Builders of laser welding cells need a six-axis robot arm that arrives complete for welding, with its laser head and filler-wire feeder on it. They bolt it to the floor of a light-tight cell and surround it with their own fixtures, controls and laser source. It welds steel parts up to three shifts a day, in fume and spatter. Stations stand all round it, so no direction may be blind.

The head focuses a fibre laser, oscillates the beam, keeps fume off its optics, and feeds wire into the spot. Fitters must be able to aim the wire and change wear parts on site. The arm must still know its position after a power cut, and during service of whatever keeps that position.

It is a mid-priced machine: cost matters, but a stopped cell costs more. The maker has machining, sheet-metal and assembly shops. It buys castings, forgings, mouldings, gears, heat treatment, coatings, circuit boards and drives from outside.

| Target or limit | Value |
|---|---|
| Payload, welding head included | 20 kg |
| Reach, vertical axis to wrist centre | 1,717 mm |
| Turn about the vertical | full circle |
| Speed, three main axes / three wrist axes | at least 150 / 350 °/s |
| Repeatability | ±0.1 mm |
| Mass with head and feeder | at most 310 kg |
| Floor fixing | four M16 anchors, 335 mm square |
| Tool face | ISO 9409-1-40-4-M6 |
| Supply | 200 V three-phase, 2 kW |
| Head cooling water | 3 bar |
| Fibre plug; filler wire | QBH; 1.6 mm |
| Volume | 300 a year |

---

**1. What the load asks of the arm.** The worst case is the arm stretched level. I take the payload on the beam, 174 mm ahead of the wrist centre. From the shoulder its lever is 760 + √(969² + 140²) = 1,739 mm, so 20 kg asks 341 N m there. From the elbow the lever is 979 mm, which asks 192 N m. The arm's own weight comes on top, so mass beyond the shoulder is expensive. Repeatability is the other driver: one arc minute at 1,717 mm is already 0.5 mm.

**2. A one-sided jointed arm.** A gantry would fence in the stations. A parallel linkage could keep the elbow motor low, but that motor weighs 7.5 kg and costs the shoulder only 7.5 × 9.81 × 0.76 = 56 N m, about 5 % of its rating. The linkage would add joints and limit the swing, so the motor rides at the elbow. The shoulder stands 150 mm forward of the waist. Links of 760 mm and √(795² + 140²) = 807 mm complete the 1,717 mm.

**3. Drives with little play.** The three main joints get cycloidal reducers, whose own bearings carry the links. The wrist gets strain-wave gears, which are lighter. Each motor has a brake and an absolute encoder.

| Axis | Motor torque × ratio, N m | Reducer rating, N m | Speed, °/s |
|---|---|---|---|
| Waist | 9.5 × 128.6 = 1,222 | 980 | 197 |
| Shoulder | 9.5 × 161 = 1,530 | 1,078 | 175 |
| Elbow | 5.4 × 121 = 653 | 412 | 187 |
| Roll | 1.27 × 80 = 102 | 63 | 400 |
| Bend | 1.27 × 80 = 102 | 44 | 400 |
| Twist | 1.27 × 50 = 64 | 21 | 600 |

The reducer sets the limit everywhere. The shoulder is the tightest: I estimate 1,076 N m at full stretch with the head and a further 20 kg. The brief counts the head, some 6 kg, in the 20 kg, which frees 6 × 9.81 × 1.739 = 102 N m. The 5 kg feeder over the elbow takes at most some 40 N m of that.

**4. Cables up the middle of the waist.** A motor on the waist axis would block the cables. It stands 108 mm to one side and drives a hollow reducer through 24 and 84 teeth. That gear pair has 0.2 mm of play. At full reach this becomes 0.2 / 84 / 36.75 × 1,717 = 0.11 mm, or about ±0.06 mm, a large share of the allowance.

Twelve motor cables and an earth lead rise freely for 525 mm to a clamp on the shoulder ring. Half a turn twists them 180 / 0.525 = 343°/m, against the 360°/m for which the cable is rated. A lower clamp would soon exceed that.

**5. A full circle that still has an end stop.** A fixed stop with its buffers would take a wide sector out of the circle. Here a pin under the turret pushes a loose dog along a trough. The dog moves 12° before it meets a rubber buffer, so the arm meets the rubber at about 182° either way.

I estimate 924 J at full speed. Over 235 cm³ of rubber that is 3.9 J/cm³. With an estimated modulus of 40 MPa, the squeeze is √(2 × 3.9 / 40) = 44 %. The force is then about 28 kN, or 3.8 kN m at the waist.

**6. Iron near the floor, aluminium beyond the elbow.** Base, turret and lower arm are cast iron: stiff, and cheap to cast in these shapes. Elbow housing and forearm are aluminium A356, because the shoulder must lift them. Behind its sheet cover the lower arm is a box section with 10 mm walls, closed but for two hand holes. An open channel would twist far more when the waist accelerates a stretched arm.

**7. Wrist motors back in the forearm.** A motor on the bend axis would project some 120 mm from the cheek and hit fixtures. Both motors therefore lie crosswise in the forearm, 295 and 177.5 mm behind the bend axis, and drive through toothed belts. A mitre pair turns the twist drive through the wrist. None of the arm's own motor cables crosses the bend joint.

The roll axis has a hollow shaft, belt-driven at 1 to 1. A plastic tube inside it, which turns only with the forearm, keeps the four cables off the spinning bore. A crossed roller bearing of 80 × 120 × 16 mm carries the forearm in one row.

**8. A head built as a stack.** Square blocks on dowels let each optic be bored and changed separately. Lenses of f 50 and f 375 put the focus 11.5 mm below the nozzle. A shim under the fibre socket sets it: 0.05 mm moves the focus by 0.05 × (375/50)² = 2.8 mm. A sheet of air crosses the beam below the protective window, which slides out as a drawer. Water passes through drilled bores beside the beam. Two slides of ±3 mm, each with a jack screw, aim the wire.

**9. Hoses in the open, motor cables in conduit.** Water, gas, air and scanner lines hang in a tied loop along the arm, where a fitter can replace one alone. The loop can snag, so the cell builder must keep its path free, which he hasn't agreed to yet. The cables of the elbow and wrist motors run in conduit from turret to elbow, with a gap only inside the lower arm.

**10. Positions that must survive a battery change.** A board in the base is to join two battery sockets through diodes, so that the new pack is plugged in before the old one is unplugged. The model shows only one battery socket and no diodes; the rest must be added before release.

**Making, at 300 a year**
- Main castings: sand cast, then milled. Pressure dies would be spread over too few pieces, and weldments would need much fitting. The shapes need draft, cores and machining stock.
- Wrist body, wrist nose and head blocks: milled from 6061-T6. Bores that must align share a set-up where they can.
- Air knife, air jet and nozzle holder: milled brass. Nozzle: sawn copper tube.
- Shafts, roll hub, roll flange and tool flange: turned steel, with bearing seats ground where the fit needs it.
- Plates, flat covers and guard: laser-cut sheet, folded where needed.
- Buffers: moulded rubber.
- Bought: motors, reducers, bearings, seals, belts, pulleys, mitre gears, optics, feeder and connectors.

**Assembly**
1. Fit cable tube, dog, buffers and stop cover in the base. Lower the turret with its reducer and screw it from below. Press in the tube seal from above, where it can also be changed.
2. Fit waist and shoulder drives, then hang the lower arm.
3. Build the elbow and its roll drive on the bench, and screw it to the arm.
4. Add forearm, wrist body, bend gear, trunnion, twist gear and tool flange.
5. Fit the wrist motors on slotted plates and slide them to tension the belts.
6. Pull in the harness with waist and roll at zero, clamp it straight, and close the covers.
7. Grease, set the zeros, anchor the base, and fit feeder, head and hoses.

**Check against the brief**

| Target | Verdict |
|---|---|
| Payload 20 kg | Not shown at the shoulder: about 60 N m to spare is only 6 % of the rating, on estimated masses. The parts must be weighed and the moment worked out again. The wrist carries it only if its centre lies within 44 / 196 = 224 mm of the bend axis and 21 / 196 = 107 mm of the twist axis |
| Reach | Met: 1,717 mm |
| Full circle | Met by the joint: ±180°; the buffers act from about 182°. Not shown for the feeder's cable, which runs to the floor behind the base and could wind round it: its route and slack have to be worked out |
| Speeds | Met: at least 175 and 400 °/s |
| Repeatability | To be tested; the waist gears use over half of it |
| Mass | Met: 279 kg |
| Anchors, tool face | Met: 18 mm holes on 335 mm; 40 mm bolt circle |
| 200 V, 2 kW | Voltage met. Power to be tested: the motors' ratings add up to 6.1 kW, so it can hold only as an average over the cycle. That average is still to be summed, and the buyer asked whether he means it |
| Water, 3 bar | The head's water elbows are rated for 10 bar; tightness to be tested |
| QBH, 1.6 mm wire | Met; the wire guide's bore is 2 mm |
| Position kept | Not shown until the second battery socket and the diodes are in; then to be tested |
| Three shifts, fume, spatter | Not shown: lives of reducers, belts and twisting cables to be worked out, the air sheet to be tried in fume. The bare hoses at the head need spatter sleeves, which aren't drawn yet |
| Wire aim, wear parts | Met: ±3 mm each way; one screw each frees window drawer and nozzle |
| 300 a year, mid price | Processes suit the volume; not costed |

Four more weak spots remain, and all stay open. Only the waist has an end stop; the controller alone ends the other ranges. With a wrong zero it could drive the arm past its range, to where a fitter teaching in the cell thinks himself clear. Shoulder and elbow therefore need fixed end stops with buffers, which will cost some swing. With this long head the controller must also hold the upward bend to 100°; the model still allows 140°, which must be cut. The waist cables run within 5 % of their twist rating; the higher clamp asked for below would ease them to 180 / 0.65 = 277°/m. A full-speed run into a buffer carries the waist on to about 182 + 29 = 211°, which twists them to 211 / 0.525 = 402°/m, beyond that rating. That could chafe the 200 V cores and break the earths beside them, which would leave the arm live, so the harness clamp must sit higher, for a free run of 0.65 m: that allows 0.65 × 360 = 234°, should the rubber give more or the motor still push. The folded forearm would then strike the raised cables, so the elbow's new stop must end its downward swing sooner, clear of them.

Three needs are missed: the new stops, the smaller bend range and the higher clamp aren't in the model that follows, and all three hold up its release. For the stops I have yet to work out the energy of the loaded arm at full speed, the rubber that takes it, the load on castings and reducers, and the angles at which they act. The clamp has to rise by 650 − 525 = 125 mm, on a post of the turret still to be designed, and it waits for the elbow's angle: raised before that stop exists, it would put live cables in the forearm's way. Still to be tested are full-speed runs into the new stops, and how far the waist really squeezes its buffer, since the 29° rests on an estimated modulus.

design.py (build123d, millimetres) builds the pieces and their assembly, and ends with product, the parts list, where each made piece names the folder of its shop programs. Part 1 of 5:

FILE: design.py
"""Six-axis laser welding arm: 20 kg payload, 1717 mm reach, with wire feeder and oscillating-beam head."""

import math
from collections import namedtuple
from functools import cache

from build123d import *


# ---------------------------------------------------------------- axes
SHOULDER_X, SHOULDER_Z = 150, 505
ARM_LENGTH = 760
ELBOW_RISE = 140
FOREARM_LENGTH = 795
WRIST_LENGTH = 105
BEAM_X = 69  # tool flange to beam
# Angles count from the lower arm upright and the forearm level; forward and down are positive.
# The limits are the bare arm's; with this long head the controller also keeps the bend within 100 upward.
POSE = {"waist": 0, "shoulder": 15, "elbow": -3, "roll": 6, "bend": -10, "twist": -6}
LIMITS = {"waist": (-180, 180), "shoulder": (-110, 155), "elbow": (-150, 80), "roll": (-200, 200), "bend": (-140, 140), "twist": (-360, 360)}

# ---------------------------------------------------------------- shop standards
DRAFT = 1.5
LEAD_IN = 0.5
EDGE_BREAK = 0.5
PLAY = 0.04  # comes off every pilot and spigot
DOWEL_FLOAT = 0.3  # the second dowel of a pair has so much room in its slot, toward the first and away from it
GRIP = 0.01  # a ball bearing is this tight on one ring, and slides on the other
RING_CORD, RING_GAP = 2, 1.6  # every O-ring is squeezed by a fifth
THIN_CORD, THIN_GAP = 1, 0.8
KEY, KEY_DEPTH, SHORT_KEY, LONG_KEY = 3, 1.8, 10, 16  # DIN 6885 A; every hub of the wrist's drives is keyed, and its set screw only keeps it from sliding
PIPE = 9.73  # G1/8
PITCH = {3: 0.5, 4: 0.7, 5: 0.8, 6: 1, 8: 1.25, PIPE: 0.907, 10: 1.5, 12: 1.75, 14: 2, 16: 2, 33: 2}
CLEAR = {3: 3.4, 4: 4.5, 5: 5.5, 6: 6.6, 8: 9, 10: 11, 12: 13.5, 14: 15.5, 16: 18}
CAP_HEAD = {3: (5.5, 2.5), 4: (7, 3), 5: (8.5, 4), 6: (10, 5), 8: (13, 6), 10: (16, 8), 12: (18, 10), 14: (21, 12)}  # ISO 4762: head, key
CENTRE = ((0, 0),)
CUT = Mode.SUBTRACT


# ---------------------------------------------------------------- faces: planes whose normal points out of the metal
def top(z, x=0, y=0):
    return Plane((x, y, z), (1, 0, 0), (0, 0, 1))


def under(z, x=0, y=0):
    return Plane((x, y, z), (1, 0, 0), (0, 0, -1))


def near(y, x=0, z=0):
    return Plane((x, y, z), (1, 0, 0), (0, -1, 0))


def far(y, x=0, z=0):
    return Plane((x, y, z), (1, 0, 0), (0, 1, 0))


def front(x, y=0, z=0):
    return Plane((x, y, z), (0, 1, 0), (1, 0, 0))


def back(x, y=0, z=0):
    return Plane((x, y, z), (0, 1, 0), (-1, 0, 0))


def clocked(plane, angle):
    return Plane(plane.location * Rot(0, 0, angle))


def facing(at, normal, toward):
    """A face whose second axis points toward something."""
    return Plane(at, Vector(toward).cross(Vector(normal)), normal)


def radial(r, angle, z=0):
    """A face that looks away from the z axis."""
    return Plane(Rot(0, 0, angle) * front(r, 0, z).location)


# ---------------------------------------------------------------- patterns
def polar(r, angle):
    return r * math.cos(math.radians(angle)), r * math.sin(math.radians(angle))


def circle_of(n, pcd, start=0):
    return [polar(pcd / 2, start + 360 * k / n) for k in range(n)]


def square_of(w, h=None):
    return [(a * w / 2, b * (h or w) / 2) for a, b in ((1, 1), (-1, 1), (-1, -1), (1, -1))]


def pair_of(w):
    return [(-w / 2, 0), (w / 2, 0)]


def clusters(angles, cluster):
    """A cluster of (radial, tangential) places, repeated at each angle."""
    return [(r * c - t * s, r * s + t * c) for c, s in (polar(1, a) for a in angles) for r, t in cluster]


# ---------------------------------------------------------------- sketches and features
def outline(corners, radius=0):
    """A polygon of (u, v) or (u, v, corner radius)."""
    if sum(a[0] * b[1] - a[1] * b[0] for a, b in zip(corners, [*corners[1:], corners[0]])) < 0:
        corners = corners[::-1]
    points, turns = [Vector(*c[:2]) for c in corners], []
    for corner, before, p, after in zip(corners, [points[-1], *points], points, [*points[1:], points[0]]):
        r, a, b = corner[2] if len(corner) > 2 else radius, (before - p).normalized(), (after - p).normalized()
        half = math.radians(a.get_angle(b)) / 2
        turns.append([p + a * r / math.tan(half), p + (a + b).normalized() * (r / math.sin(half) - r), p + b * r / math.tan(half)] if r else [p])
    edges = []
    for turn, following in zip(turns, [*turns[1:], turns[0]]):
        edges += [Edge.make_three_point_arc(*turn)] if len(turn) > 1 else []
        edges += [Edge.make_line(turn[-1], following[0])] if (following[0] - turn[-1]).length > 1e-6 else []
    return Face(Wire(edges))


def panel(u0, u1, v0, v1, radius=0):
    return outline([(u0, v0), (u1, v0), (u1, v1), (u0, v1)], radius)


def ridged(half_w, half_h, radius):
    """A rounded section whose two sides have draft from a parting along its first axis."""
    lean = half_h * math.tan(math.radians(DRAFT))
    side = [(half_w - lean, -half_h, radius), (half_w, 0, 0), (half_w - lean, half_h, radius)]
    return outline(side + [(-u, -v, r) for u, v, r in side])


def bevelled(w, h, corner):
    a, b = w / 2, h / 2
    return outline([(a, b - corner), (a - corner, b), (corner - a, b), (-a, b - corner), (-a, corner - b), (corner - a, -b), (a - corner, -b), (a, corner - b)])


def stadium(u0, u1, r):
    with BuildSketch() as sketch:
        with Locations(((u0 + u1) / 2, 0)):
            SlotCenterToCenter(u1 - u0, 2 * r)
    return sketch.sketch.face()


def sector(r0, r1, start, end):
    """A part of a ring, between two angles."""
    inner, outer = ([Vector(*polar(r, a)) for a in (start, (start + end) / 2, end)] for r in (r0, r1))
    return Face(Wire([Edge.make_line(inner[0], outer[0]), Edge.make_three_point_arc(*outer), Edge.make_line(outer[2], inner[2]), Edge.make_three_point_arc(*inner[::-1])]))


def prism(plane, face, z0, z1, mode=Mode.ADD, draft=0):
    """Extrudes a face from z0 to z1 over a plane."""
    extrude(plane.offset(z0) * face, abs(z1 - z0), plane.z_dir * (z1 - z0), taper=draft, mode=mode)


def blend(plane, sections, mode=Mode.ADD, ruled=True):
    """Lofts through (height over the plane, face)."""
    loft([plane.offset(z) * face for z, face in sections], ruled=ruled, mode=mode)


def disc(plane, d, z0, z1, mode=Mode.ADD, at=CENTRE):
    with Locations(plane.offset(z0)), Locations(*at):
        Cylinder(d / 2, z1 - z0, align=(Align.CENTER, Align.CENTER, Align.MIN), mode=mode)


def turned(profile, plane=Plane.XY, mode=Mode.ADD):
    """Revolves (radius, height) or (radius, height, corner radius) about a plane's normal."""
    revolve(plane.location * (Plane.XZ * outline(profile)), Axis(plane.origin, plane.z_dir), mode=mode)


def lump(x0, x1, y0, y1, z0, z1, radius):
    """A block with every edge rounded."""
    with BuildPart() as block:
        prism(Plane.XY, panel(x0, x1, y0, y1), z0, z1)
        fillet(block.edges(), radius)
    return block.part


# One line of a hole table. Kinds: drill, ream and thread go through; tap and dowel are blind; a way ends in the drill's point;
# spot and counterbore are flat-bottomed clearances; seat is an H7 bore with a lead-in; sink takes a countersunk head;
# slot is a dowel's blind hole, drawn out along the face's first axis; mouth is the countersink of an open thread.
Holes = namedtuple("Holes", "name kind face d depth at fine", defaults=[CENTRE, 0])


def pitch_of(h):
    return h.fine or PITCH[h.d]


def ring_seat(name, face, bore):
    """The recess of a face O-ring."""
    return Holes(name, "spot", face, bore + 2 * RING_CORD, RING_GAP)


def hole_and_slot(name, face, d, depth, at):
    """Takes two dowels that lie along the face's first axis: the reamed hole locates the piece, and the slot clocks it."""
    return [Holes(f"{name} hole", "dowel", face, d, depth, at[:1]), Holes(f"{name} slot", "slot", face, d, depth, at[1:])]


def dowel_slots(h):
    return [Pos(*at) * stadium(-DOWEL_FLOAT, DOWEL_FLOAT, h.d / 2) for at in h.at]


def machine(table):
    """Cuts a piece's hole table."""
    for h in table:
        if h.kind == "slot":
            for slot in dowel_slots(h):
                prism(h.face, slot, -h.depth, 0, CUT)
            continue
        disc(h.face, h.d, -h.depth, 0, CUT, h.at)
        if h.kind == "tap":
            disc(h.face, round(h.d - pitch_of(h), 1), -h.depth - 2 * pitch_of(h), 0, CUT, h.at)
        if h.kind == "way":
            with Locations(-h.face.offset(-h.depth)):
                Cone(h.d / 2, 0, 0.3 * h.d, align=(Align.CENTER, Align.CENTER, Align.MIN), mode=CUT)
        if h.kind in ("seat", "mouth", "sink"):
            lead = 0.53 * h.d if h.kind == "sink" else LEAD_IN
            with Locations(h.face), Locations(*h.at):
                Cone(h.d / 2, h.d / 2 + lead, lead, align=(Align.CENTER, Align.CENTER, Align.MAX), mode=CUT)


# ---------------------------------------------------------------- bought drives
# Servo motors: the shaft stands on the flange face at z = 0; stack, brake and encoder end at these depths.
Motor = namedtuple("Motor", "frame flange pilot pilot_h pcd screw shaft shaft_l key end_screw stack brake encoder")
BIG_MOTOR = Motor(130, 12, 110, 6, 145, 8, 22, 55, 6, 6, 112, 156, 188)
ELBOW_MOTOR = BIG_MOTOR._replace(stack=104, brake=130, encoder=158)
SMALL_MOTOR = Motor(60, 7, 50, 3, 70, 5, 14, 30, 5, 5, 68, 100, 120)

# Housed reducers: the flange seats on z = 0, and the output face lies at z = out. Sizes are those of the frame class, not of one maker's sheet
Reducer = namedtuple("Reducer", "od flange bolts screw pilot pilot_h body out_d out bore out_bolts out_screw")
WAIST_RV = Reducer(250, 20, circle_of(12, 230, 15), 10, 200, 15, 200, 176, 75, 70, clusters((0, 120, 240), [(66, t) for t in (-24, 0, 24)]), 12)
SHOULDER_RV = Reducer(244, 22, circle_of(12, 224, 15), 10, 190, 15, 186, 170, 80, 40,
                      clusters((30, 150, 270), [(45, 0), (63, 0), (63, 19), (63, -19), (66, 38), (66, -38)]), 10)
ELBOW_RV = Reducer(190, 20, circle_of(16, 175, 11.25), 8, 160, 18, 158, 130, 45, 40, clusters((0, 180), [(46, 0), (42, 28), (42, -28)]), 14)
TWIST_GEAR = Reducer(79, 8, [polar(35.5, a) for a in (45, 90, 135, 225, 270, 315)], 4, 79, 0, 63, 44, 41, 8, circle_of(6, 17), 4)  # size 17

# Strain wave component sets, which run in the arm's own bearings: a circular spline, and a flexspline whose tube ends in a boss or a brim.
GearSet = namedtuple("GearSet", "od width bolts screw tube out_d out_bore out_t out_bolts out_screw hub bore")
ROLL_SET = GearSet(85, 10, circle_of(12, 75), 4, 63.5, 104, 88, 5, circle_of(12, 96), 4, 48, 38)  # hat type, size 25
BEND_SET = GearSet(70, 7.5, circle_of(12, 62, 15), 3, 50.8, 32, 16, 3, circle_of(8, 24, 22.5), 5, 21, 10)  # cup type, size 20

WAIST_MODULE, WAIST_WHEEL, WAIST_PINION = 2, 84, 24
MITRE_MODULE, MITRE_TEETH, MITRE_BACK, MITRE_BORE, MITRE_KEY = 1.25, 20, 25, 10, 18
BELT_PITCH, BELT_WIDTH, PULLEY_TEETH, PULLEY_L, PULLEY_HUB = 5, 10, 20, 21, 6  # T5
ROLL_TEETH, ROLL_BELT, BEND_BELT, TWIST_BELT = 32, 280, 690, 455
CONDUIT = 46
MARK_SCREWS = pair_of(18)  # each axis has a mark on either link; their notches meet at its zero

# Screwed-in fittings: the hexagon seats on z = 0.
Fitting = namedtuple("Fitting", "d fine length across_flats hexagon body height bore")
NIPPLE = Fitting(8, 1, 5.5, 9, 3, 6.5, 10.5, 2)  # DIN 71412 A, M8 x 1
PUSH_IN = Fitting(PIPE, 0, 6, 13, 5, 11.8, 19, 4.5)
LINER_FITTING = Fitting(6, 0, 5, 12, 4, 11.8, 19, 3)
DRAIN_FITTING, DRAIN_UNION = Fitting(PIPE, 0, 6, 14, 5, 13.8, 19, 6), Fitting(16, 1.5, 24, 22, 5, 16, 10, 8.2)  # for 8 mm tube


def motor_bolts(m):
    return circle_of(4, m.pcd, 45)


# ================================================================ base
FOOT, FOOT_T = 375, 20
ANCHORS = square_of(335)
DRUM_R, DRUM_IN = 182, 168
RIM_R, RIM_Z, RIM_T = 237, 190, 19
RIM_FACE = (DRUM_IN + 2, RIM_R - 0.5)  # radii of its milled top
DECK = (48, 62)
WAIST_OUT_Z, WAIST_SCREW_Z = 75, 50
SPIGOT = 5
TUBE_SEAL, TUBE_SEAT = (50, 72, 8), 52  # the cable tube's seal land passes its seat without touching
BOX_X, BOX_W, BOX_H, BOX_WALL = -300, 230, 150, 14
BOX_FACE = back(BOX_X, 0, BOX_H / 2)
BOX_SCREWS = square_of(150, BOX_H - BOX_WALL) + pair_of(BOX_W - BOX_WALL)
GUARD_X, GUARD_W, GUARD_Z, GUARD_SCREW_Z = -260, 64, 235, 125
GUARD_SCREWS = pair_of(36)
BOX_BACK, CABLE_WAY, LANE_Z = back(-194), 126, 28
GRIP_FACE, GRIP_SCREWS = back(BOX_BACK.origin.X, 0, LANE_Z), pair_of(142)
EARTH_POINT, EARTH_PAD = back(BOX_BACK.origin.X - 4, -36, 64), 20  # a machined pad, masked in painting
WAIST_RING = ring_seat("O-ring recess", top(WAIST_OUT_Z), 86)
WAIST_MARK = facing((0, 198, RIM_Z), (0, 0, 1), (0, -1, 0))
DOG_PCD, GAUGE_R, GAUGE_H, GAUGE_ANGLES = 428, 209, 3, (0, 240)
GAUGE_PADS = [clocked(top(RIM_Z + GAUGE_H, *polar(GAUGE_R, a)), a + 90) for a in GAUGE_ANGLES]
GAUGE_SCREWS = clusters(GAUGE_ANGLES, [(GAUGE_R - 3, t) for t in (-20, 20)])
LIMIT_DOGS = {a: polar(DOG_PCD / 2, a) for a in range(0, 360, 30)}
DRAIN_PORT, DRAIN_FACE = under(WAIST_SCREW_Z, 39), radial(DRUM_R + 8, -12, 34)
# The waist's end stop: a pin under the turret drags a dog along the greased trough of the deck, and 2 degrees past half a turn either way the dog meets a buffer.
STOP_R, STOP_PIN, STOP_PIN_Z = 140, (25, 80), 120
TROUGH = clocked(top(DECK[1]), 180)
DOG_R, DOG_HALF, HORN_HALF, DOG_SWING, DOG_LINE = (106, 128, 156), 22, 5, 12, 30
DOG_PLAY, TRACK_HALF, TRACK_H = 0.3, 64, 48  # the dog runs in a milled track, between the drum's wall and the cover's edge
DOG_TOPS = (48.5, 56.5, 75)  # foot, shoulder and horn: the foot runs under the cover, and under load the pin's end holds the shoulder down
BUFFER_R, BUFFER, BUFFER_ARC, BUFFER_CORES = 136, 40, 66, 6
ABUTMENT = (DOG_HALF + DOG_SWING + BUFFER_ARC, 118)
ABUTMENTS, ABUTMENT_H, BUFFER_TAIL = [ABUTMENT, (-ABUTMENT[1], -ABUTMENT[0])], 49, 5
BUFFER_SCREWS = [polar(BUFFER_R, hand * (ABUTMENT[0] - BUFFER_TAIL)) for hand in (1, -1)]
STOP_COVER_FACE, STOP_COVER_R, STOP_COVER_T, STOP_COVER_GAP = TROUGH.offset(ABUTMENT_H), (103, DOG_R[1] - DOG_PLAY, 164), 6, TRACK_HALF + 3
STOP_COVER_SCREWS = clusters([sum(span) / 2 for span in ABUTMENTS], [(118, 0), (150, 0)])
BASE_HOLES = [
    Holes("anchor holes", "drill", under(0), CLEAR[16], FOOT_T, ANCHORS),
    Holes("fixture holes", "drill", top(DECK[1]), 8, DECK[1] - DECK[0], [polar(135, a) for a in (20, 102, -102, -20)]),
    Holes("floor dowel holes", "ream", under(0), 12, FOOT_T, [(130, -170), (-130, 170)]),
    Holes("face for the carrier screws", "spot", under(DECK[0]), 164, WAIST_SCREW_Z - DECK[0]),
    Holes("carrier screw holes", "drill", under(WAIST_SCREW_Z), CLEAR[12], WAIST_OUT_Z - WAIST_SCREW_Z, WAIST_RV.out_bolts),
    WAIST_RING,
    Holes("cable tube seat", "seat", top(WAIST_OUT_Z - RING_GAP), TUBE_SEAT, WAIST_OUT_Z - WAIST_SCREW_Z),
    Holes("carrier pilot", "seat", top(WAIST_OUT_Z + SPIGOT), WAIST_RV.out_d, SPIGOT),
    Holes("threads for limit dogs", "thread", top(RIM_Z + GAUGE_H), 12, RIM_T + GAUGE_H, list(LIMIT_DOGS.values())),
    Holes("gauge threads", "tap", top(RIM_Z + GAUGE_H), 6, 10, GAUGE_SCREWS),
    Holes("dog threads in the rim", "mouth", top(RIM_Z), 12, LEAD_IN, [p for a, p in LIMIT_DOGS.items() if a not in GAUGE_ANGLES]),
    Holes("dog threads in the pads", "mouth", top(RIM_Z + GAUGE_H), 12, LEAD_IN, [LIMIT_DOGS[a] for a in GAUGE_ANGLES]),
    Holes("dog threads under the rim", "mouth", under(RIM_Z - RIM_T), 12, LEAD_IN, list(LIMIT_DOGS.values())),
    Holes("the gauge threads", "mouth", top(RIM_Z + GAUGE_H), 6, LEAD_IN, GAUGE_SCREWS),
    Holes("drain thread", "tap", DRAIN_PORT, PIPE, 8),
    Holes("drain way", "drill", DRAIN_PORT, DRAIN_FITTING.bore, WAIST_OUT_Z - WAIST_SCREW_Z),
    Holes("drain union thread", "thread", DRAIN_FACE, DRAIN_UNION.d, 25, fine=DRAIN_UNION.fine),
    Holes("stop cover threads", "tap", STOP_COVER_FACE, 6, 12, STOP_COVER_SCREWS),
    Holes("buffer threads", "thread", TROUGH, 8, DECK[1] - DECK[0], BUFFER_SCREWS),
    Holes("zero mark threads", "tap", WAIST_MARK, 3, 7, MARK_SCREWS),
    Holes("connector plate threads", "tap", BOX_FACE, 5, 11, BOX_SCREWS),
    Holes("cable grip threads", "tap", GRIP_FACE, 5, 11, GRIP_SCREWS),
    Holes("earth thread", "tap", EARTH_POINT, 6, 11),
    Holes("near guard threads", "thread", near(-BOX_W / 2, GUARD_X, GUARD_SCREW_Z), 6, BOX_WALL, GUARD_SCREWS),
    Holes("far guard threads", "thread", far(BOX_W / 2, GUARD_X, GUARD_SCREW_Z), 6, BOX_WALL, GUARD_SCREWS),
]


def gauge_pad():
    return outline(square_of(60, 26), 8)


@cache
def base_casting():
    pad, half = WAIST_OUT_Z + SPIGOT, BOX_W / 2
    with BuildPart() as base:
        turned([(0, 0), (DRUM_R + 10, 0), (DRUM_R + 10, FOOT_T), (DRUM_R, FOOT_T, 8), (DRUM_R, RIM_Z - RIM_T, 10), (RIM_R, RIM_Z - RIM_T, 4), (RIM_FACE[1], RIM_Z),
                (0, RIM_Z)])
        prism(Plane.XY, outline(square_of(FOOT), 14), 0, FOOT_T)
        prism(front(BOX_X), panel(-half, half, 0, BOX_H, 8), 0, 180)  # connector box
        prism(front(BOX_X), panel(BOX_WALL - half, half - BOX_WALL, BOX_WALL, BOX_H - BOX_WALL, 10), 0, BOX_BACK.origin.X - BOX_X, CUT)
        prism(front(-240), panel(-CABLE_WAY / 2, CABLE_WAY / 2, -20, DECK[0] - 2, 12), 0, 100, CUT)
        turned([(0, 0), (DRUM_IN, 0), (DRUM_IN - 2, DECK[0], 8), (0, DECK[0])], mode=CUT)
        turned([(0, pad), (98, pad), (100, DECK[1], 6), (DRUM_IN - 2, DECK[1], 8), (RIM_FACE[0], RIM_Z), (0, RIM_Z)], mode=CUT)
        for face in GAUGE_PADS:
            prism(face, gauge_pad(), -GAUGE_H, 0)
        prism(DRAIN_FACE, outline([(-20, -20), (20, -20), (19, 19, 18), (-19, 19, 18)]), -14, 0)
        disc(EARTH_POINT, EARTH_PAD, -6, 0)
        for span in ABUTMENTS:
            prism(TROUGH, sector(STOP_COVER_R[0] + 1, DRUM_IN + 6, *span), 0, ABUTMENT_H + 3, draft=DRAFT)
        blend(TROUGH, [(z, sector(DOG_R[2] - stock, DRUM_IN + 6, -half, half)) for z, stock, half in ((0, 3.5, TRACK_HALF), (TRACK_H, 2, TRACK_HALF - 0.5))])
    return base.part


def make_base():
    with BuildPart() as base:
        add(base_casting())
        rim, pads = (base.edges().filter_by_position(Axis.Z, z - 0.01, z + 0.01) for z in (RIM_Z, RIM_Z + GAUGE_H))
        chamfer([*rim.sort_by(SortBy.LENGTH)[-2:], *pads], EDGE_BREAK)
        disc(STOP_COVER_FACE, 2 * STOP_COVER_R[2] + 2, 0, STOP_COVER_T, CUT)
        prism(TROUGH, sector(DOG_R[1], DOG_R[2] + DOG_PLAY, -STOP_COVER_GAP, STOP_COVER_GAP), 0, TRACK_H, CUT)
        machine(BASE_HOLES)
    return base.part


def dog_section(inner, outer, half, z):
    lean = abs(z - DOG_LINE) * math.tan(math.radians(DRAFT))
    half -= math.degrees(lean / DOG_R[0])
    return sector(inner + lean, outer - lean, -half, half)


def stop_dog_casting():
    (inner, middle, outer), (foot, shoulder, horn) = DOG_R, DOG_TOPS
    with BuildPart() as dog:
        blend(Plane.XY, [(z, dog_section(inner, outer + by, DOG_HALF, z)) for z, by in ((-3, -3), (18, -1), (DOG_LINE, 3), (foot + 3, 3))])
        for half, heights in ((DOG_HALF, (foot + 3, shoulder)), (HORN_HALF, (shoulder, horn))):
            blend(Plane.XY, [(z, dog_section(middle - 3, outer + 3, half, z)) for z in heights])
    return dog.part


def make_stop_dog():
    (_, middle, outer), (foot, _, horn) = DOG_R, DOG_TOPS
    with BuildPart() as dog:
        add(stop_dog_casting())
        disc(clocked(Plane.XY, 180), 2 * outer, 0, horn, Mode.INTERSECT)
        disc(clocked(Plane.XY, 180), 2 * middle, foot, horn, CUT)
    return dog.part


def make_stop_buffer():
    with BuildPart() as buffer:
        prism(Plane.XY, sector(BUFFER_R - BUFFER / 2, BUFFER_R + BUFFER / 2, -BUFFER_ARC, 0), -BUFFER / 2, BUFFER / 2)
        with PolarLocations(BUFFER_R, BUFFER_CORES, -BUFFER_TAIL, -BUFFER_ARC):  # the first hole takes the screw
            Hole(CLEAR[8] / 2)
    return buffer.part


STOP_COVER_HOLES = [Holes("screw holes", "sink", top(STOP_COVER_T), CLEAR[6], STOP_COVER_T, STOP_COVER_SCREWS)]


def make_stop_cover():  # it keeps the dog and the buffers in the trough
    inner, middle, outer = STOP_COVER_R
    with BuildPart() as cover:
        prism(Plane.XY, sector(inner, outer, -ABUTMENT[1], ABUTMENT[1]), 0, STOP_COVER_T)
        prism(Plane.XY, sector(middle, outer + 1, -STOP_COVER_GAP, STOP_COVER_GAP), 0, STOP_COVER_T, CUT)
        machine(STOP_COVER_HOLES)
    return cover.part


# ================================================================ turret
WAIST_SEAT_Z = WAIST_OUT_Z + WAIST_RV.out
WAIST_SEAT = under(WAIST_SEAT_Z)
SKIRT_R, SKIRT_Z, SHELF_Z, DOME_Z = 184, RIM_Z + 3, 215, 238
CHAMBER_Z = 216  # ceiling of the gear chamber
CENTRE_BEARING = (60, 78, 10)  # 6812
CENTRE_SHOULDER = under(CHAMBER_Z + CENTRE_BEARING[2])
WAIST_MOTOR_ANGLE, WAIST_MOTOR_Z = 120, 245
WAIST_CENTRES = WAIST_MODULE * (WAIST_WHEEL + WAIST_PINION) / 2
WAIST_MOTOR = clocked(top(WAIST_MOTOR_Z, *polar(WAIST_CENTRES, WAIST_MOTOR_ANGLE)), WAIST_MOTOR_ANGLE)
RING_R, RING_Y = 130, -72
RING_FACE = near(RING_Y, SHOULDER_X, SHOULDER_Z)
SHOULDER_SEAT = RING_FACE.offset(-SHOULDER_RV.flange)
SHOULDER_MOTOR = far(-10, SHOULDER_X, SHOULDER_Z)
WAIST_NIPPLE, WAIST_PLUG = top(DOME_Z, -72, -14), top(DOME_Z, 36, 42)
SHOULDER_NIPPLE = top(SHOULDER_Z + RING_R + 3, SHOULDER_X, -28)
PEDESTAL = [(205, 56, 168, 80), (270, 56, 172, 78), (335, 58, 196, 60), (400, 62, 234, 4), (455, 70, 262, -22)]  # z, rear x, front x, far y
PEDESTAL_Y, PEDESTAL_WALL = -68, 13
PEDESTAL_ROOT = [(213, 12), (218, 6), (225, 2), (240, -3)]  # z, flare
HOOD_FACE, TUNNEL = near(-158, 4, 286), 66
HOOD = [(-50, -76, 0), (58, -76, 0), (58, 12, 10), (9, 55, 14), (-50, 55, 12)]
HOOD_SCREWS = [(-39, -50), (47, -50), (-20, 45)]
EYES, EYE_Z = [(-120, -94), (20, 154)], 338  # the second eye, whose sling rises between the two motors
STOP_BOSS, STRIKER_ANGLE = under(WAIST_SEAT_Z + 2, STOP_R), 150  # the striker meets optional dogs on the base's rim
SKIRT_LINE = SKIRT_Z + 8  # where the mould parts
SKIRT_MARK = facing((0, SKIRT_R + 4, SKIRT_LINE), (0, 1, 0), (0, 0, -1))
MARK_R = RING_R + 5
RING_MARK = facing((SHOULDER_X, RING_Y + 5, SHOULDER_Z + MARK_R), (0, 0, 1), (0, -1, 0))
RING_PAD = Plane(Pos(SHOULDER_X, -42, SHOULDER_Z) * Rot(0, 35, 0) * Pos(0, 0, RING_R + 2))
# The harness rises free along the waist axis
HARNESS_D, HARNESS_CLAMP_Z = 32, 590
HARNESS_CLAMP, HARNESS_HALF, HARNESS_BORE, HARNESS_SCREWS = (71, 30), 29, 38, pair_of(52)  # DIN 3015-1, size 5
INSERT_WALL, INSERT_L = 4, 34  # its rubber insert is drawn free; the halves shut on each other and squeeze it
HARNESS_SEAT, HARNESS_RECESS, HARNESS_ROOM = far(-HARNESS_HALF, 0, HARNESS_CLAMP_Z), 3, 0.2
HARNESS_LUG, HARNESS_LUG_T = [(-40, -20, 10), (66, -20, 12), (90, -28, 0), (90, 0, 0), (32, 40, 0), (28, 20, 12), (-40, 20, 10)], 12
TURRET_HOLES = [
    Holes("fixture holes", "drill", top(SHELF_Z), 8, SHELF_Z - SKIRT_Z, [polar(165, a) for a in (38, 64, 175, 243, 322)]),
    Holes("waist reducer pilot", "seat", WAIST_SEAT, WAIST_RV.pilot, WAIST_RV.pilot_h + 2),
    Holes("gear chamber", "spot", WAIST_SEAT.offset(-17), 180, CHAMBER_Z - WAIST_SEAT_Z - 17),
    Holes("waist case threads", "tap", WAIST_SEAT, 10, 18, WAIST_RV.bolts),
    Holes("centre bearing seat", "seat", under(CHAMBER_Z), *CENTRE_BEARING[1:]),
    Holes("room over its inner ring", "spot", CENTRE_SHOULDER, 72, 1),
    Holes("cable tube way", "spot", CENTRE_SHOULDER.offset(-1), 64, DOME_Z - CENTRE_SHOULDER.origin.Z),
    Holes("tube seal seat", "seat", top(DOME_Z), TUBE_SEAL[1], TUBE_SEAL[2] + LEAD_IN),  # open above: the seal goes in last, and is changed from there
    Holes("waist motor pilot", "seat", WAIST_MOTOR, BIG_MOTOR.pilot, 8),
    Holes("pinion pocket", "spot", WAIST_MOTOR.offset(-8), 58, 61),  # the pinion's screw turns 2 over its floor
    Holes("waist motor threads", "tap", WAIST_MOTOR, 8, 16, motor_bolts(BIG_MOTOR)),
    Holes("shoulder flange recess", "spot", RING_FACE, SHOULDER_RV.od + 2, SHOULDER_RV.flange),
    Holes("shoulder reducer pilot", "seat", SHOULDER_SEAT, SHOULDER_RV.pilot, 17),
    Holes("shoulder grease chamber", "spot", SHOULDER_SEAT.offset(-17), 122, 9),
    Holes("shoulder case threads", "tap", SHOULDER_SEAT, 10, 21, SHOULDER_RV.bolts),
    Holes("shoulder motor pilot", "seat", SHOULDER_MOTOR, BIG_MOTOR.pilot, 14),
    Holes("shoulder motor threads", "tap", SHOULDER_MOTOR, 8, 15, motor_bolts(BIG_MOTOR)),
    Holes("cable plate threads", "tap", HOOD_FACE, 5, 12, HOOD_SCREWS),
    Holes("harness clamp threads", "thread", HARNESS_SEAT, 6, HARNESS_LUG_T, HARNESS_SCREWS),
    Holes("eye bolt threads", "tap", top(EYE_Z), 16, 31, EYES),
    Holes("shoulder nipple thread", "tap", SHOULDER_NIPPLE, NIPPLE.d, 8, fine=NIPPLE.fine),
    Holes("shoulder grease way", "drill", SHOULDER_NIPPLE, NIPPLE.d - NIPPLE.fine, 74),
    Holes("waist nipple thread", "thread", WAIST_NIPPLE, NIPPLE.d, DOME_Z - CHAMBER_Z, fine=NIPPLE.fine),
    Holes("waist vent", "thread", WAIST_PLUG, 6, DOME_Z - CHAMBER_Z),
    Holes("stop pin hole", "dowel", STOP_BOSS, STOP_PIN[0] - 0.03, STOP_PIN_Z + STOP_PIN[1] - STOP_BOSS.origin.Z),
    Holes("waist mark threads", "tap", SKIRT_MARK, 3, 7, MARK_SCREWS),
    Holes("shoulder mark threads", "tap", RING_MARK, 3, 7, MARK_SCREWS),
    Holes("gauge threads", "tap", RING_PAD, 6, 8, pair_of(18)),
]


def motor_pad():
    return outline(square_of(BIG_MOTOR.frame + 2), 18)


def harness_clamp_outline(room=0):
    return outline(square_of(*(side + 2 * room for side in HARNESS_CLAMP)), 6 + room)


def pedestal_hollow(beyond=0):
    """The windows at both ends run on so far beyond their walls."""
    w = PEDESTAL_WALL
    with BuildPart() as hollow:
        blend(Plane.XY, [(z, panel(x0 + w, x1 - w, PEDESTAL_Y + w, y1 - w - drop, 16)) for (_, x0, x1, y1), z, drop in zip(PEDESTAL, (228, 280, 335), (0, 0, 4))])
        prism(front(40), panel(-12, 52, 236, 270, 10), -beyond, 40)  # core windows
        prism(front(140), panel(-12, 52, 220, 258, 8), 0, 60 + beyond)
    return hollow.part


@cache
def turret_casting():
    with BuildPart() as turret:
        turned([(0, WAIST_SEAT_Z), (127, WAIST_SEAT_Z), (129, 170, 4), (146, 172, 4), (148, SKIRT_Z, 5), (SKIRT_R + 0.5, SKIRT_Z), (SKIRT_R + 1, SKIRT_LINE),
                (SKIRT_R, SHELF_Z, 8), (104, SHELF_Z, 5), (98, DOME_Z), (0, DOME_Z)])
        prism(WAIST_MOTOR, motor_pad(), 0, -36, draft=-DRAFT)
        blend(Plane.XY, [(z, panel(x0, x1, PEDESTAL_Y, y1, min(30, (y1 - PEDESTAL_Y) / 4))) for z, x0, x1, y1 in PEDESTAL], ruled=False)
        _, x0, x1, y1 = PEDESTAL[0]
        blend(Plane.XY, [(z, panel(x0 - out, x1 + out, PEDESTAL_Y - out, y1 + out, 32 + 2 * out)) for z, out in PEDESTAL_ROOT])
        turned([(0, 0), (RING_R, 0), (RING_R, -54, 10), (0, -54)], RING_FACE)
        prism(SHOULDER_MOTOR, motor_pad(), -10, 0)
        prism(near(RING_Y + 2), outline([(-136, 208, 0), (100, 208, 0), (100, 520, 0), (24, 520, 0), (-40, 432, 60), (-112, 326, 20), (-136, 320, 6)]), -18,
              0)  # buttress
        prism(front(0), outline([(-82, 212), (-68, 222, 14), (-68, 240), (-54, 240), (-54, 222, 14), (-40, 212)]), -130, 60)
        prism(HOOD_FACE, outline(HOOD), -94, 0)
        disc(SHOULDER_NIPPLE, 16, -8, 0)
        prism(RING_MARK, panel(-18, 18, -10, 4, 3), -8, 0)
        prism(RING_PAD, panel(-20, 20, -11, 11, 4), -6, 0)
        prism(HARNESS_SEAT, outline(HARNESS_LUG), -HARNESS_LUG_T, HARNESS_RECESS, draft=DRAFT)
        prism(RING_FACE, outline([(96, 12), (128, 12), (126, -30), (112, -64), (86, -56)], 10), -72, -30)  # the ring's thicker front
        blend(Plane.XY, [(STOP_BOSS.origin.Z, sector(118, DRUM_IN - 3, -14, 14)), (SKIRT_Z + 2, sector(117, DRUM_IN - 2, -14.5, 14.5))])  # the stop pin's lug
        for angle, reach, half in ((0, 4, 26), (90, 4, 26), (STRIKER_ANGLE, DOG_PCD / 2 + 10 - SKIRT_R, 20)):
            low = GAUGE_H * (angle == STRIKER_ANGLE)
            for height in (SKIRT_Z + low - SKIRT_LINE, 8 + 2 * low):
                prism(clocked(top(SKIRT_LINE), angle), panel(SKIRT_R - 14, SKIRT_R + reach + 0.2, -half, half, 3), 0, height, draft=DRAFT)
        prism(SKIRT_MARK, panel(-30, 30, -9, 9), 0, 1, CUT)
        prism(near(EYES[0][1], EYES[0][0]), outline([(-16, 210), (22, 210), (19, 320), (-16, 320)]), -26, 0)  # web behind the near eye's post
        for x, y in EYES:
            turned([(0, 204), (27, 204), (27, 215), (23, 222, 12), (20, EYE_Z), (0, EYE_Z)], top(0, x, y))
        add(lump(50, 120, -130, -56, 278, 308, 5))  # lugs for optional stop buffers; the controller ends the shoulder's range
        prism(front(70), outline([(-126, 282), (-60, 282), (-60, 210), (-100, 210)]), -12, 8)
        add(lump(150, 200, 30, 146, 318, 346, 5))
        add(pedestal_hollow(), mode=CUT)
        disc(HOOD_FACE, TUNNEL, -112, 0, CUT)
    return turret.part


def make_turret():
    with BuildPart() as turret:
        add(turret_casting())
        prism(HARNESS_SEAT, harness_clamp_outline(HARNESS_ROOM), 0, HARNESS_RECESS, CUT)
        prism(HARNESS_SEAT, harness_clamp_outline(HARNESS_ROOM + LEAD_IN), HARNESS_RECESS, HARNESS_RECESS - LEAD_IN, CUT, draft=45)
        machine(TURRET_HOLES)
    return turret.part


# ================================================================ lower arm: origin on the shoulder axis, z toward the elbow
ARM_HALF, ARM_WALL = 66, 18
ARM_IN, ARM_FLOOR, ARM_OUT = -118, -128, -203
LOW_HUB_R, LOW_HUB_IN, LOW_HUB_OUT = 106, -85, -160
TOP_HUB_R, TOP_HUB_IN, TOP_HUB_OUT = 99, -97, -118
ARM_COVER = [(-63, 130), (63, 114), (63, 498), (-63, 482)]
ARM_COVER_SCREWS = [(-55, 172), (55, 158), (55, 478), (-55, 460)]
ARM_BOX, BOX_SKIN, CELL_Y = (136, 486), 10, -146  # behind the cover the arm is a closed box; a second cell runs on to the upper hub
CORE_HOLES = [(0, 545), (0, 615)]
SUPPORTS, SUPPORT_Y = (230, 400), -143
ARM_EARTH = near(SUPPORT_Y - 4, 35, SUPPORTS[0] + 24)
SUPPORT_SCREWS = pair_of(70)
HUB_MARK = facing((0, LOW_HUB_IN - 4, MARK_R), (0, 0, 1), (0, 1, 0))
MARK_ANGLE, POINTER_R = 27, 84  # the elbow's marks lie so far forward of the arm's line


def elbow_mark(y, r, z=0):
    x, rise = polar(r, 90 - MARK_ANGLE)
    return clocked(near(y, x, z + rise), -MARK_ANGLE)


ARM_MARK = elbow_mark(-124, POINTER_R, ARM_LENGTH)
HUB_RINGS = [ring_seat("shoulder O-ring recess", far(LOW_HUB_IN - 45), 52), ring_seat("elbow O-ring recess", far(TOP_HUB_IN - 3, 3, ARM_LENGTH + 20), 52)]
ARM_HOLES = [
    Holes("fixture holes", "drill", near(SUPPORT_Y), 8, ARM_IN - SUPPORT_Y, [(x, z) for x in (-20, 20) for z in SUPPORTS]),
    *HUB_RINGS,  # each leads the grease from the reducer's middle to its outlet
    Holes("reducer cup", "spot", far(LOW_HUB_IN), SHOULDER_RV.body + 4, 41),
    Holes("shoulder carrier pilot", "seat", far(LOW_HUB_IN - 41), SHOULDER_RV.out_d, 4),
    Holes("elbow carrier pilot", "seat", far(TOP_HUB_IN, 0, ARM_LENGTH), ELBOW_RV.out_d, 3),
    Holes("face for the elbow screws", "spot", near(TOP_HUB_OUT - 2, 0, ARM_LENGTH), 128, 2),
    Holes("shoulder screw holes", "drill", near(LOW_HUB_OUT), CLEAR[10], 30, SHOULDER_RV.out_bolts),
    Holes("elbow screw holes", "drill", near(TOP_HUB_OUT, 0, ARM_LENGTH), CLEAR[14], 18, ELBOW_RV.out_bolts),
    Holes("shoulder grease outlet", "thread", near(LOW_HUB_OUT), 6, 30),
    Holes("elbow grease outlet", "thread", near(TOP_HUB_OUT, 6, ARM_LENGTH + 40), 6, 18),
    Holes("cover threads", "tap", near(ARM_OUT), 6, 12, ARM_COVER_SCREWS),
    Holes("conduit support threads", "tap", near(SUPPORT_Y), 5, 12, [(x, z) for z in SUPPORTS for x, _ in SUPPORT_SCREWS]),
    Holes("pointer threads", "tap", ARM_MARK, 3, 7, MARK_SCREWS),
    Holes("zero mark threads", "tap", HUB_MARK, 3, 7, MARK_SCREWS),
    Holes("thread for a hose clip", "tap", near(TOP_HUB_OUT, 0, ARM_LENGTH + 26), 5, 8),
    Holes("earth spot face", "counterbore", ARM_EARTH.offset(2), 18, 2),  # masked in painting
    Holes("earth thread", "tap", ARM_EARTH, 6, 11),
]


def arm_outline(inset, hub=True):
    """The arm seen along its axes: two hubs, a straight waist and a flare to the elbow."""
    half, r = ARM_HALF - inset, TOP_HUB_R - inset
    tip = polar(r, -7.5)
    with BuildSketch() as sketch:
        side = [(half, 0, 0), (half, 500, 400), (tip[0], ARM_LENGTH + tip[1], 0)]
        add(outline(side + [(-x, z, c) for x, z, c in side[::-1]]))
        with Locations((0, ARM_LENGTH)):
            add(Face(Wire.make_circle(r)), rotation=-90)
        if hub:
            add(Face(Wire.make_circle(LOW_HUB_R - inset)), rotation=90)
            fillet(sketch.vertices().filter_by_position(Axis.Y, 60, 100), 70 + inset)
    return sketch.sketch.face()

@cache
def lower_arm_casting():
    with BuildPart() as arm:
        blend(near(0), [(-LOW_HUB_IN, arm_outline(0.8)), (-ARM_IN - 1, arm_outline(0)), (-ARM_OUT, arm_outline(2))])
        prism(front(0), outline([(LOW_HUB_IN, -120), (LOW_HUB_IN, 108), (ARM_IN, 150, 30), (ARM_IN, 420, 100), (TOP_HUB_IN, 520, 200), (TOP_HUB_IN, 870), (-121, 870),
                                 (ARM_OUT, 500), (ARM_OUT, 112), (LOW_HUB_OUT, 40), (LOW_HUB_OUT, -120)]), -120, 120, Mode.INTERSECT)
        add(arm_channel(), mode=CUT)
        add(arm_cell(), mode=CUT)
        with BuildPart(mode=CUT):  # the hub's rounded rim
            turned([(88, 0), (100, 0, 0), (116, 0), (116, -26), (107, -26), (102, -4, 14)], near(LOW_HUB_OUT))
            prism(near(0), panel(-130, 130, -130, 40), 100, 200, Mode.INTERSECT)
        turned([(0, 0), (87, 0), (89, 50), (0, 50)], near(LOW_HUB_OUT), CUT)  # room for the screw heads
        for z in SUPPORTS:
            prism(near(ARM_FLOOR + 1, 0, z), panel(-60, 60, -14, 14), 0, ARM_FLOOR + 1 - SUPPORT_Y, draft=10)
        prism(ARM_MARK, panel(-18, 18, -10, 10, 4), -8, 0, draft=5)
        prism(ARM_MARK, panel(-19, 19, -11, 20, 5), 0, 20, CUT)
        turned([(0, -20), (8.7, -20), (8, 2), (0, 2)], ARM_EARTH)
        prism(near(ARM_IN - 1), panel(-19, 19, 100, MARK_R + 0.8, 4), 0, ARM_IN - 1 - LOW_HUB_IN, draft=DRAFT)
        prism(HUB_MARK, panel(-20, 20, -8, 8), 0, 3, CUT)
        prism(near(ARM_IN - 1), panel(40, ARM_HALF - 1, 200, 244, 4), 0, -24, draft=3)  # lug for a gauge
        prism(near(ARM_IN - 1), panel(50, 80, 468, 492, 3), 0, -30, CUT, draft=-10)  # notch for a sling
        prism(near(ARM_IN - 1), outline([(-60, 40), (-112, 44, 6), (-106, 72, 6), (-60, 110)]), 0, 34, draft=DRAFT)  # lug for an optional stop
    return arm.part


def arm_channel():
    """The way of the harness: open over both hubs, and a tunnel with two hand holes behind the cover."""
    (low, high), skin = ARM_BOX, ARM_OUT + BOX_SKIN
    with BuildPart() as channel:
        for section in ([(LOW_HUB_OUT, 20), (LOW_HUB_OUT, 88), (ARM_FLOOR, 150, 30), (ARM_FLOOR, high - 14, 5), (skin, high - 14, 5), (skin, low + 40), (ARM_OUT + 4, low),
                         (-220, low + 1), (-220, 20)],
                        [(-220, high - 2), (CELL_Y, high, 4), (CELL_Y - 14, 610, 200), (TOP_HUB_OUT - 2, 688, 20), (TOP_HUB_OUT - 2, 870), (-220, 870)]):
            prism(front(0), outline(section), -120, 120)
        blend(near(0), [(110, arm_outline(ARM_WALL + 2, False)), (210, arm_outline(ARM_WALL - 1, False))], Mode.INTERSECT)
        prism(top(0), panel(BOX_SKIN - ARM_HALF, ARM_HALF - BOX_SKIN, skin, ARM_FLOOR, 6), low + 50, high - 40)  # thinner walls between the cover's screws
        prism(top(high), panel(-27, 27, ARM_OUT + 4, CELL_Y - 1, 20), -22, 8)
        for z, rise in zip(SUPPORTS, (46, 16)):
            prism(near(skin, 0, z), panel(-45, 45, -16, rise, 6), -1, BOX_SKIN, draft=-DRAFT)
    return channel.part


def arm_cell():
    """The hollow under the bulge of the upper channel, with the holes that carry its core."""
    with BuildPart() as cell:
        prism(front(0), outline([(-111, 496, 6), (-106, 522, 20), (-106, 672, 5), (-118, 672, 5), (CELL_Y - 5, 608, 190), (CELL_Y + 8, 496, 6)]), -120, 120)
        prism(near(0), arm_outline(BOX_SKIN + 2, False), 90, 170, Mode.INTERSECT)
        disc(near(TOP_HUB_IN), 32, -20, 12, at=CORE_HOLES)
    return cell.part


def make_lower_arm():
    with BuildPart() as arm:
        add(lower_arm_casting())
        machine(ARM_HOLES)
    return arm.part


# ================================================================ elbow housing: origin on the elbow axis, x along the forearm
DRUM_FACE = near(-94)
ELBOW_SEAT = near(TOP_HUB_IN - 3 + ELBOW_RV.out)
ELBOW_MOTOR_FACE = far(-12)
SHROUD_Y = 56
CASE_X, CASE_Y, CASE_Z = (-100, 188), (-70, 92), (86, 216)
ROOM_X, ROOM_Y, ROOM_Z = 179, (-54, 76), (98, 206)
NOSE_ROOT, NOSE_X, NOSE_R, NOSE_END = 218, 223, 69, 234  # the bearing ring carries the nose on to its end
NOSE_FACE = front(NOSE_X, 0, ELBOW_RISE)
ROLL_BEARING, ROLL_BEARING_X, ROLL_RING_BOLTS = (80, 120, 16), 201, circle_of(12, 128, 15)  # crossed rollers for 2060 N m of tilt
ROLL_SHAFT_BEARING, ROLL_SHAFT_BEARINGS_X = (35, 47, 7), (148, 189)  # 6807
ROLL_WALL_X, ROLL_SEAT_X, BRIM_ROOM_X = 145, 157, 180
ROLL_SHAFT_SEAL, ROLL_SHAFT_SEALS_X, ROLL_BOSS_X = (35, 44, 7), (140.5, 203.5), 138  # the seals' backs, and the cast face behind the first
ROLL_SEAT = front(ROLL_SEAT_X, 0, ELBOW_RISE)
PULLEY_ROOM, ROLL_BELT_ANGLE = 5, 28  # the pulleys keep so far from that face
ROLL_MOTOR_X = ROLL_BOSS_X - PULLEY_ROOM - SMALL_MOTOR.shaft_l
ROLL_MOTOR_AT = polar((ROLL_BELT - ROLL_TEETH * BELT_PITCH) / 2, ROLL_BELT_ANGLE)  # from the roll axis
BRACKET_SEAT, BRACKET_SCREWS = far(81.5, 162, ELBOW_RISE + ROLL_MOTOR_AT[1]), square_of(14, 34)
BRACKET_HALF, BRACKET_TOE, BRACKET_TRAVEL = 30, 15, 3
SIDE_FACE = near(CASE_Y[0])
SIDE_COVER = [(-52, 119, 8), (60, 119, 8), (68, 92, 20), (104, 62, 30), (188, 68, 16), (188, 212, 14), (-52, 212, 8)]
SIDE_SCREWS, BULGE_SCREWS = [(-41, 203), (78, 203), (-41, 128)], [(180, 204), (180, 77)]
INLET = (139, 118)
SIDE_WINDOW = [(-28, 136), (108, 136), (108, 90), (172, 90), (172, 194), (-28, 194)], 10
LID_WINDOW = [(-111, -34), (81, -34), (81, 34), (-111, 34)], 4
CAP_FACE = back(CASE_X[0], sum(CASE_Y) / 2, sum(CASE_Z) / 2)
CAP_SCREWS = pair_of(146)
LID_FACE = far(CASE_Y[1], 66, 168)
LID_SCREWS = square_of(212, 81) + [(0, 40.5), (0, -40.5)]
SHELF_SCREWS = [(x, y) for x in (-91, 140) for y in (-8, 62)]
ELBOW_MARK, DRUM_BOSS = clocked(elbow_mark(-92, 109), 180), near(-88, 12, 110)
ROLL_PLUGS = [top(CASE_Z[1], BRIM_ROOM_X + 4, 34), far(CASE_Y[1], BRIM_ROOM_X + 3, 108)]
ELBOW_NIPPLE = under(-104, 0, -28.5)
# The wrist motors' cables pass a clip beside the roll belt and a second on the room's wall; behind that they turn onto the roll axis
CLIP_FACE, CLIP_OFFSET, HARNESS_TURN_X = near(-34, 84, 160), 19, -82
REAR_CLIP = (-38, ELBOW_RISE + CLIP_OFFSET)
ELBOW_HOLES = [
    Holes("elbow flange recess", "spot", DRUM_FACE, ELBOW_RV.od + 2, 39),
    Holes("elbow reducer pilot", "seat", ELBOW_SEAT, ELBOW_RV.pilot, 20),
    Holes("elbow grease chamber", "spot", ELBOW_SEAT.offset(-20), 122, 10),
    Holes("elbow motor pilot", "seat", ELBOW_MOTOR_FACE, ELBOW_MOTOR.pilot, 13),
    Holes("elbow case threads", "tap", ELBOW_SEAT, 8, 18, ELBOW_RV.bolts),
    Holes("elbow motor threads", "tap", ELBOW_MOTOR_FACE, 8, 15, motor_bolts(ELBOW_MOTOR)),
    Holes("roll bearing seat", "seat", NOSE_FACE, ROLL_BEARING[1], NOSE_X - ROLL_BEARING_X),
    Holes("room for the flexspline", "spot", NOSE_FACE.offset(ROLL_BEARING_X - NOSE_X), 110, ROLL_BEARING_X - BRIM_ROOM_X),
    Holes("circular spline seat", "seat", NOSE_FACE.offset(BRIM_ROOM_X - NOSE_X), ROLL_SET.od, BRIM_ROOM_X - ROLL_SEAT_X),
    Holes("room for the wave generator", "spot", ROLL_SEAT, 66, 2),
    Holes("shaft bearing seat", "seat", ROLL_SEAT.offset(-2), *ROLL_SHAFT_BEARING[1:]),
    Holes("shaft seal seat", "seat", front(ROLL_SHAFT_BEARINGS_X[0], 0, ELBOW_RISE), ROLL_SHAFT_SEAL[1], ROLL_SHAFT_BEARINGS_X[0] - ROLL_SHAFT_SEALS_X[0]),
    Holes("roll shaft way", "spot", front(ROLL_SHAFT_SEALS_X[0], 0, ELBOW_RISE), 39, ROLL_SHAFT_SEALS_X[0] - ROLL_BOSS_X + 1),
    Holes("circular spline threads", "tap", ROLL_SEAT, 4, 7.2, ROLL_SET.bolts),
    Holes("bearing ring threads", "tap", NOSE_FACE, 4, 12, ROLL_RING_BOLTS),
    *(Holes("roll grease threads", "tap", face, 6, 10) for face in ROLL_PLUGS),
    *(Holes("roll grease ways", "drill", face, 5, depth) for face, depth in zip(ROLL_PLUGS, (38, 53))),
    Holes("bracket threads", "tap", BRACKET_SEAT, 5, 12.5, BRACKET_SCREWS),
    Holes("cable clip thread", "thread", CLIP_FACE, 5, 10),
    Holes("rear clip thread", "thread", near(CASE_Y[0], *REAR_CLIP), 5, ROOM_Y[0] - CASE_Y[0]),
    Holes("gauge thread", "tap", DRUM_BOSS, 6, 12),
    Holes("side cover threads", "tap", SIDE_FACE, 5, 11, SIDE_SCREWS + BULGE_SCREWS),
    Holes("rear cap threads", "tap", CAP_FACE, 5, 12, CAP_SCREWS),
    Holes("motor lid threads", "tap", LID_FACE, 5, 12, LID_SCREWS),
    Holes("feeder plate threads", "thread", top(CASE_Z[1]), 6, CASE_Z[1] - ROOM_Z[1], SHELF_SCREWS),
    Holes("zero mark threads", "tap", ELBOW_MARK, 3, 7, MARK_SCREWS),
    Holes("elbow nipple thread", "tap", ELBOW_NIPPLE, NIPPLE.d, 8, fine=NIPPLE.fine),
    Holes("elbow grease way", "drill", ELBOW_NIPPLE, NIPPLE.d - NIPPLE.fine, 44),
]


def case_section():
    """As cast: with draft from the parting at y = 0, and stock on the feeder's seat."""
    (y0, y1), (z0, z1) = CASE_Y, CASE_Z
    return outline([(y0, z0, 24), (0, z0 - 2), (y1, z0, 6), (y1, z1 + 3, 2), (0, z1 + 5), (y0, z1 + 3, 2)])


def bracket_pocket():
    return panel(-24, BRACKET_TOE, -BRACKET_HALF - BRACKET_TRAVEL - 3.5, BRACKET_HALF + BRACKET_TRAVEL + 3.5, 3.5)


def elbow_room():
    """The hollow for the roll motor and the cables, with its three openings."""
    with BuildPart() as room:
        prism(front(0), panel(*ROOM_Y, *ROOM_Z, 10), CASE_X[0], ROOM_X)
        prism(near(0), outline([(40, 130), (66, 84), (106, 28), (120, 63), (ROOM_X, 73), (ROOM_X, 130)], 5), -16, -ROOM_Y[0])
        prism(SIDE_FACE, outline(*SIDE_WINDOW), -26, 0)
        prism(LID_FACE, outline(*LID_WINDOW), -26, 0)
        turned([(0, ROLL_BOSS_X), (28, ROLL_BOSS_X, 2), (29, ROLL_WALL_X, 3), (49, ROLL_WALL_X, 4), (50, BRIM_ROOM_X - 7, 3), (62, BRIM_ROOM_X - 7, 3),
                (62, 190), (0, 190)], front(0, 0, ELBOW_RISE), CUT)
        prism(BRACKET_SEAT, panel(-15, 20, -40, 28, 4), -17, 0, CUT)
        prism(CLIP_FACE, panel(-10, 10, -8, 56, 4), -10, 0, CUT)
    return room.part


@cache
def elbow_housing_casting():
    with BuildPart() as housing:
        prism(front(0), case_section(), *CASE_X)
        blend(front(0), [(CASE_X[1], case_section()), (NOSE_ROOT, ridged(NOSE_R - 2, NOSE_R - 2, NOSE_R - 4).rotate(Axis.Z, 90).translate((0, ELBOW_RISE)))])
        turned([(0, 0), (NOSE_R, 0), (NOSE_R + 0.5, -63, 20), (0, -63)], NOSE_FACE)
        turned([(0, 94), (105, 94), (106, 74, 4), (101, 70, 4), (101, 0), (98, -SHROUD_Y, 3), (91, -SHROUD_Y, 3), (89, 15), (0, 15)], near(0))  # drum and motor shroud
        prism(ELBOW_MOTOR_FACE, motor_pad(), 0, -4, draft=-DRAFT)
        with BuildPart():  # the chin that ties the nose to the drum
            for depth in (-CASE_Y[0], -26):
                prism(near(0), outline([(10, 120, 0), (40, -40, 0), (93, -31, 0), (127, 52.5, 23), (187.5, 62.5, 18), (187.5, 120, 0)]), 0, depth, draft=DRAFT)
            disc(SIDE_FACE, 190, -96, 0, CUT)
        prism(ELBOW_MARK, panel(-17, 17, -7, 12, 4), -22, 0)
        prism(ELBOW_MARK, panel(-17, 17, -7, 8, 2), 0, 3, CUT)
        disc(DRUM_BOSS, 15, -22, 0)
        prism(Plane(Rot(0, 112, 0) * Pos(0, -64, 105)), outline(square_of(34, 22), 3), -7, 0)  # pad for a gauge
        prism(ELBOW_NIPPLE, panel(-10, 10, -10, 48, 9), -10, 0)
        add(elbow_room(), mode=CUT)
    return housing.part


def make_elbow_housing():
    with BuildPart() as housing:
        add(elbow_housing_casting())
        prism(front(0), panel(*CASE_Y, CASE_Z[1], CASE_Z[1] + 10), CASE_X[0], NOSE_X, CUT)
        prism(BRACKET_SEAT, bracket_pocket(), 0, CASE_Y[1] - BRACKET_SEAT.origin.Y, CUT)
        machine(ELBOW_HOLES)
    return housing.part


# ---------------------------------------------------------------- elbow covers: they lie on z = 0
SIDE_T, BULGE_H, INLET_H = 7, 28, 40
INLET_SCREWS = circle_of(4, 68)
SIDE_COVER_HOLES = [
    Holes("counterbores", "spot", top(BULGE_H), 17, BULGE_H - SIDE_T + 1, BULGE_SCREWS),
    Holes("spot faces", "spot", top(SIDE_T + 2), 11, 3, SIDE_SCREWS),
    Holes("screw holes", "drill", top(SIDE_T - 1), CLEAR[5], SIDE_T - 1, SIDE_SCREWS + BULGE_SCREWS),
    Holes("cable inlet", "spot", top(INLET_H, *INLET), 50, 21),
    Holes("conduit flange threads", "tap", top(INLET_H, *INLET), 5, 11, INLET_SCREWS),
]


def bulge(inset):
    i = inset
    return outline([(74 + 1.3 * i, 98, 18), (106 + i / 2, 65 + i, 20), (186 - i, 70 + i, 14), (186 - i, 210 - i, 10), (140 + i / 2, 210 - i, 10)])


@cache
def side_cover_casting():
    with BuildPart() as cover:
        prism(Plane.XY, outline(SIDE_COVER), 0, SIDE_T, draft=3)
        for x, y in SIDE_SCREWS:
            turned([(0, 0), (8, 0), (7.5, 3), (0, 3)], top(SIDE_T - 1, x, y))
        blend(Plane.XY, [(SIDE_T - 1, bulge(0)), (BULGE_H - 7, bulge(3)), (BULGE_H - 2, bulge(7)), (BULGE_H, bulge(13))])
        turned([(0, 10), (44, 10), (42, INLET_H), (0, INLET_H)], top(0, *INLET))
        turned([(0, 22), (16, 22), (15, 35, 2), (0, 35)], top(0, 162, 174))  # blank boss for an air port
        prism(Plane.XY, outline([(92, 100), (116, 78), (166, 82), (166, 186), (146, 186)], 10), 0, BULGE_H - 8, CUT, draft=5)
    return cover.part


def make_side_cover():
    with BuildPart() as cover:
        add(side_cover_casting())
        machine(SIDE_COVER_HOLES)
    return cover.part


CAP_H, CAP_GRIP = 22, 6
REAR_CAP_HOLES = [
    Holes("counterbores", "spot", top(CAP_H), 12, CAP_H - CAP_GRIP, CAP_SCREWS),
    Holes("screw holes", "drill", top(CAP_GRIP), CLEAR[5], CAP_GRIP, CAP_SCREWS),
]


def cap_section(inset):
    a, b = (CASE_Y[1] - CASE_Y[0]) / 2 - inset, (CASE_Z[1] - CASE_Z[0]) / 2 - inset
    return outline([(-a, -b), (a, -b), (a, b), (-a, b, 24)], 6 + inset / 2)


@cache
def rear_cap_casting():
    with BuildPart() as cap:
        blend(Plane.XY, [(0, cap_section(0)), (10, cap_section(1)), (18, cap_section(6)), (CAP_H, cap_section(16))])
        blend(Plane.XY, [(0, cap_section(17)), (13, cap_section(18)), (CAP_H - 6, cap_section(22))], CUT)
    return cap.part


def make_rear_cap():
    with BuildPart() as cap:
        add(rear_cap_casting())
        machine(REAR_CAP_HOLES)
    return cap.part


# ================================================================ forearm: origin on the roll axis over the elbow
FOREARM_X, FOREARM_FLANGE_T, NECK_R = 248, 18, 53
FOREARM_BOLTS = circle_of(8, 120, 22.5)
FOREARM_PILOT, FOREARM_DOWEL = 80, (0, 60)
FORK_R, FORK_OUT, FORK_IN = 49, 68, 44
BOX_START = 451
FOREARM_WALL = 6
LEDGE = 56  # the motor plates and the bend reducer seat here
SCREW_R = 43.5
COVER_SPAN = FOREARM_LENGTH - BOX_START
COVER_X = BOX_START + COVER_SPAN / 2
COVER_SCREWS = [(COVER_SPAN * k / 4, v) for v in (SCREW_R, -SCREW_R) for k in range(-2, 3)] + pair_of(COVER_SPAN + 2 * SCREW_R)
BEND_MOTOR_X, TWIST_MOTOR_X = (FOREARM_LENGTH - (belt - PULLEY_TEETH * BELT_PITCH) / 2 for belt in (BEND_BELT, TWIST_BELT))
BEND_PLATE, TWIST_PLATE = near(-LEDGE, BEND_MOTOR_X), far(LEDGE, TWIST_MOTOR_X)
PLATE_SCREWS = square_of(98, 46)
RECESS = (436, 780, -35, 35, 8)  # the belts run in it right up to their pulleys
CHEEK_SEATS = [near(-LEDGE, FOREARM_LENGTH), far(LEDGE, FOREARM_LENGTH)]
CHEEK_BORE, CHEEK_TOP = BEND_SET.od, 63  # both cheeks are bored in one pass
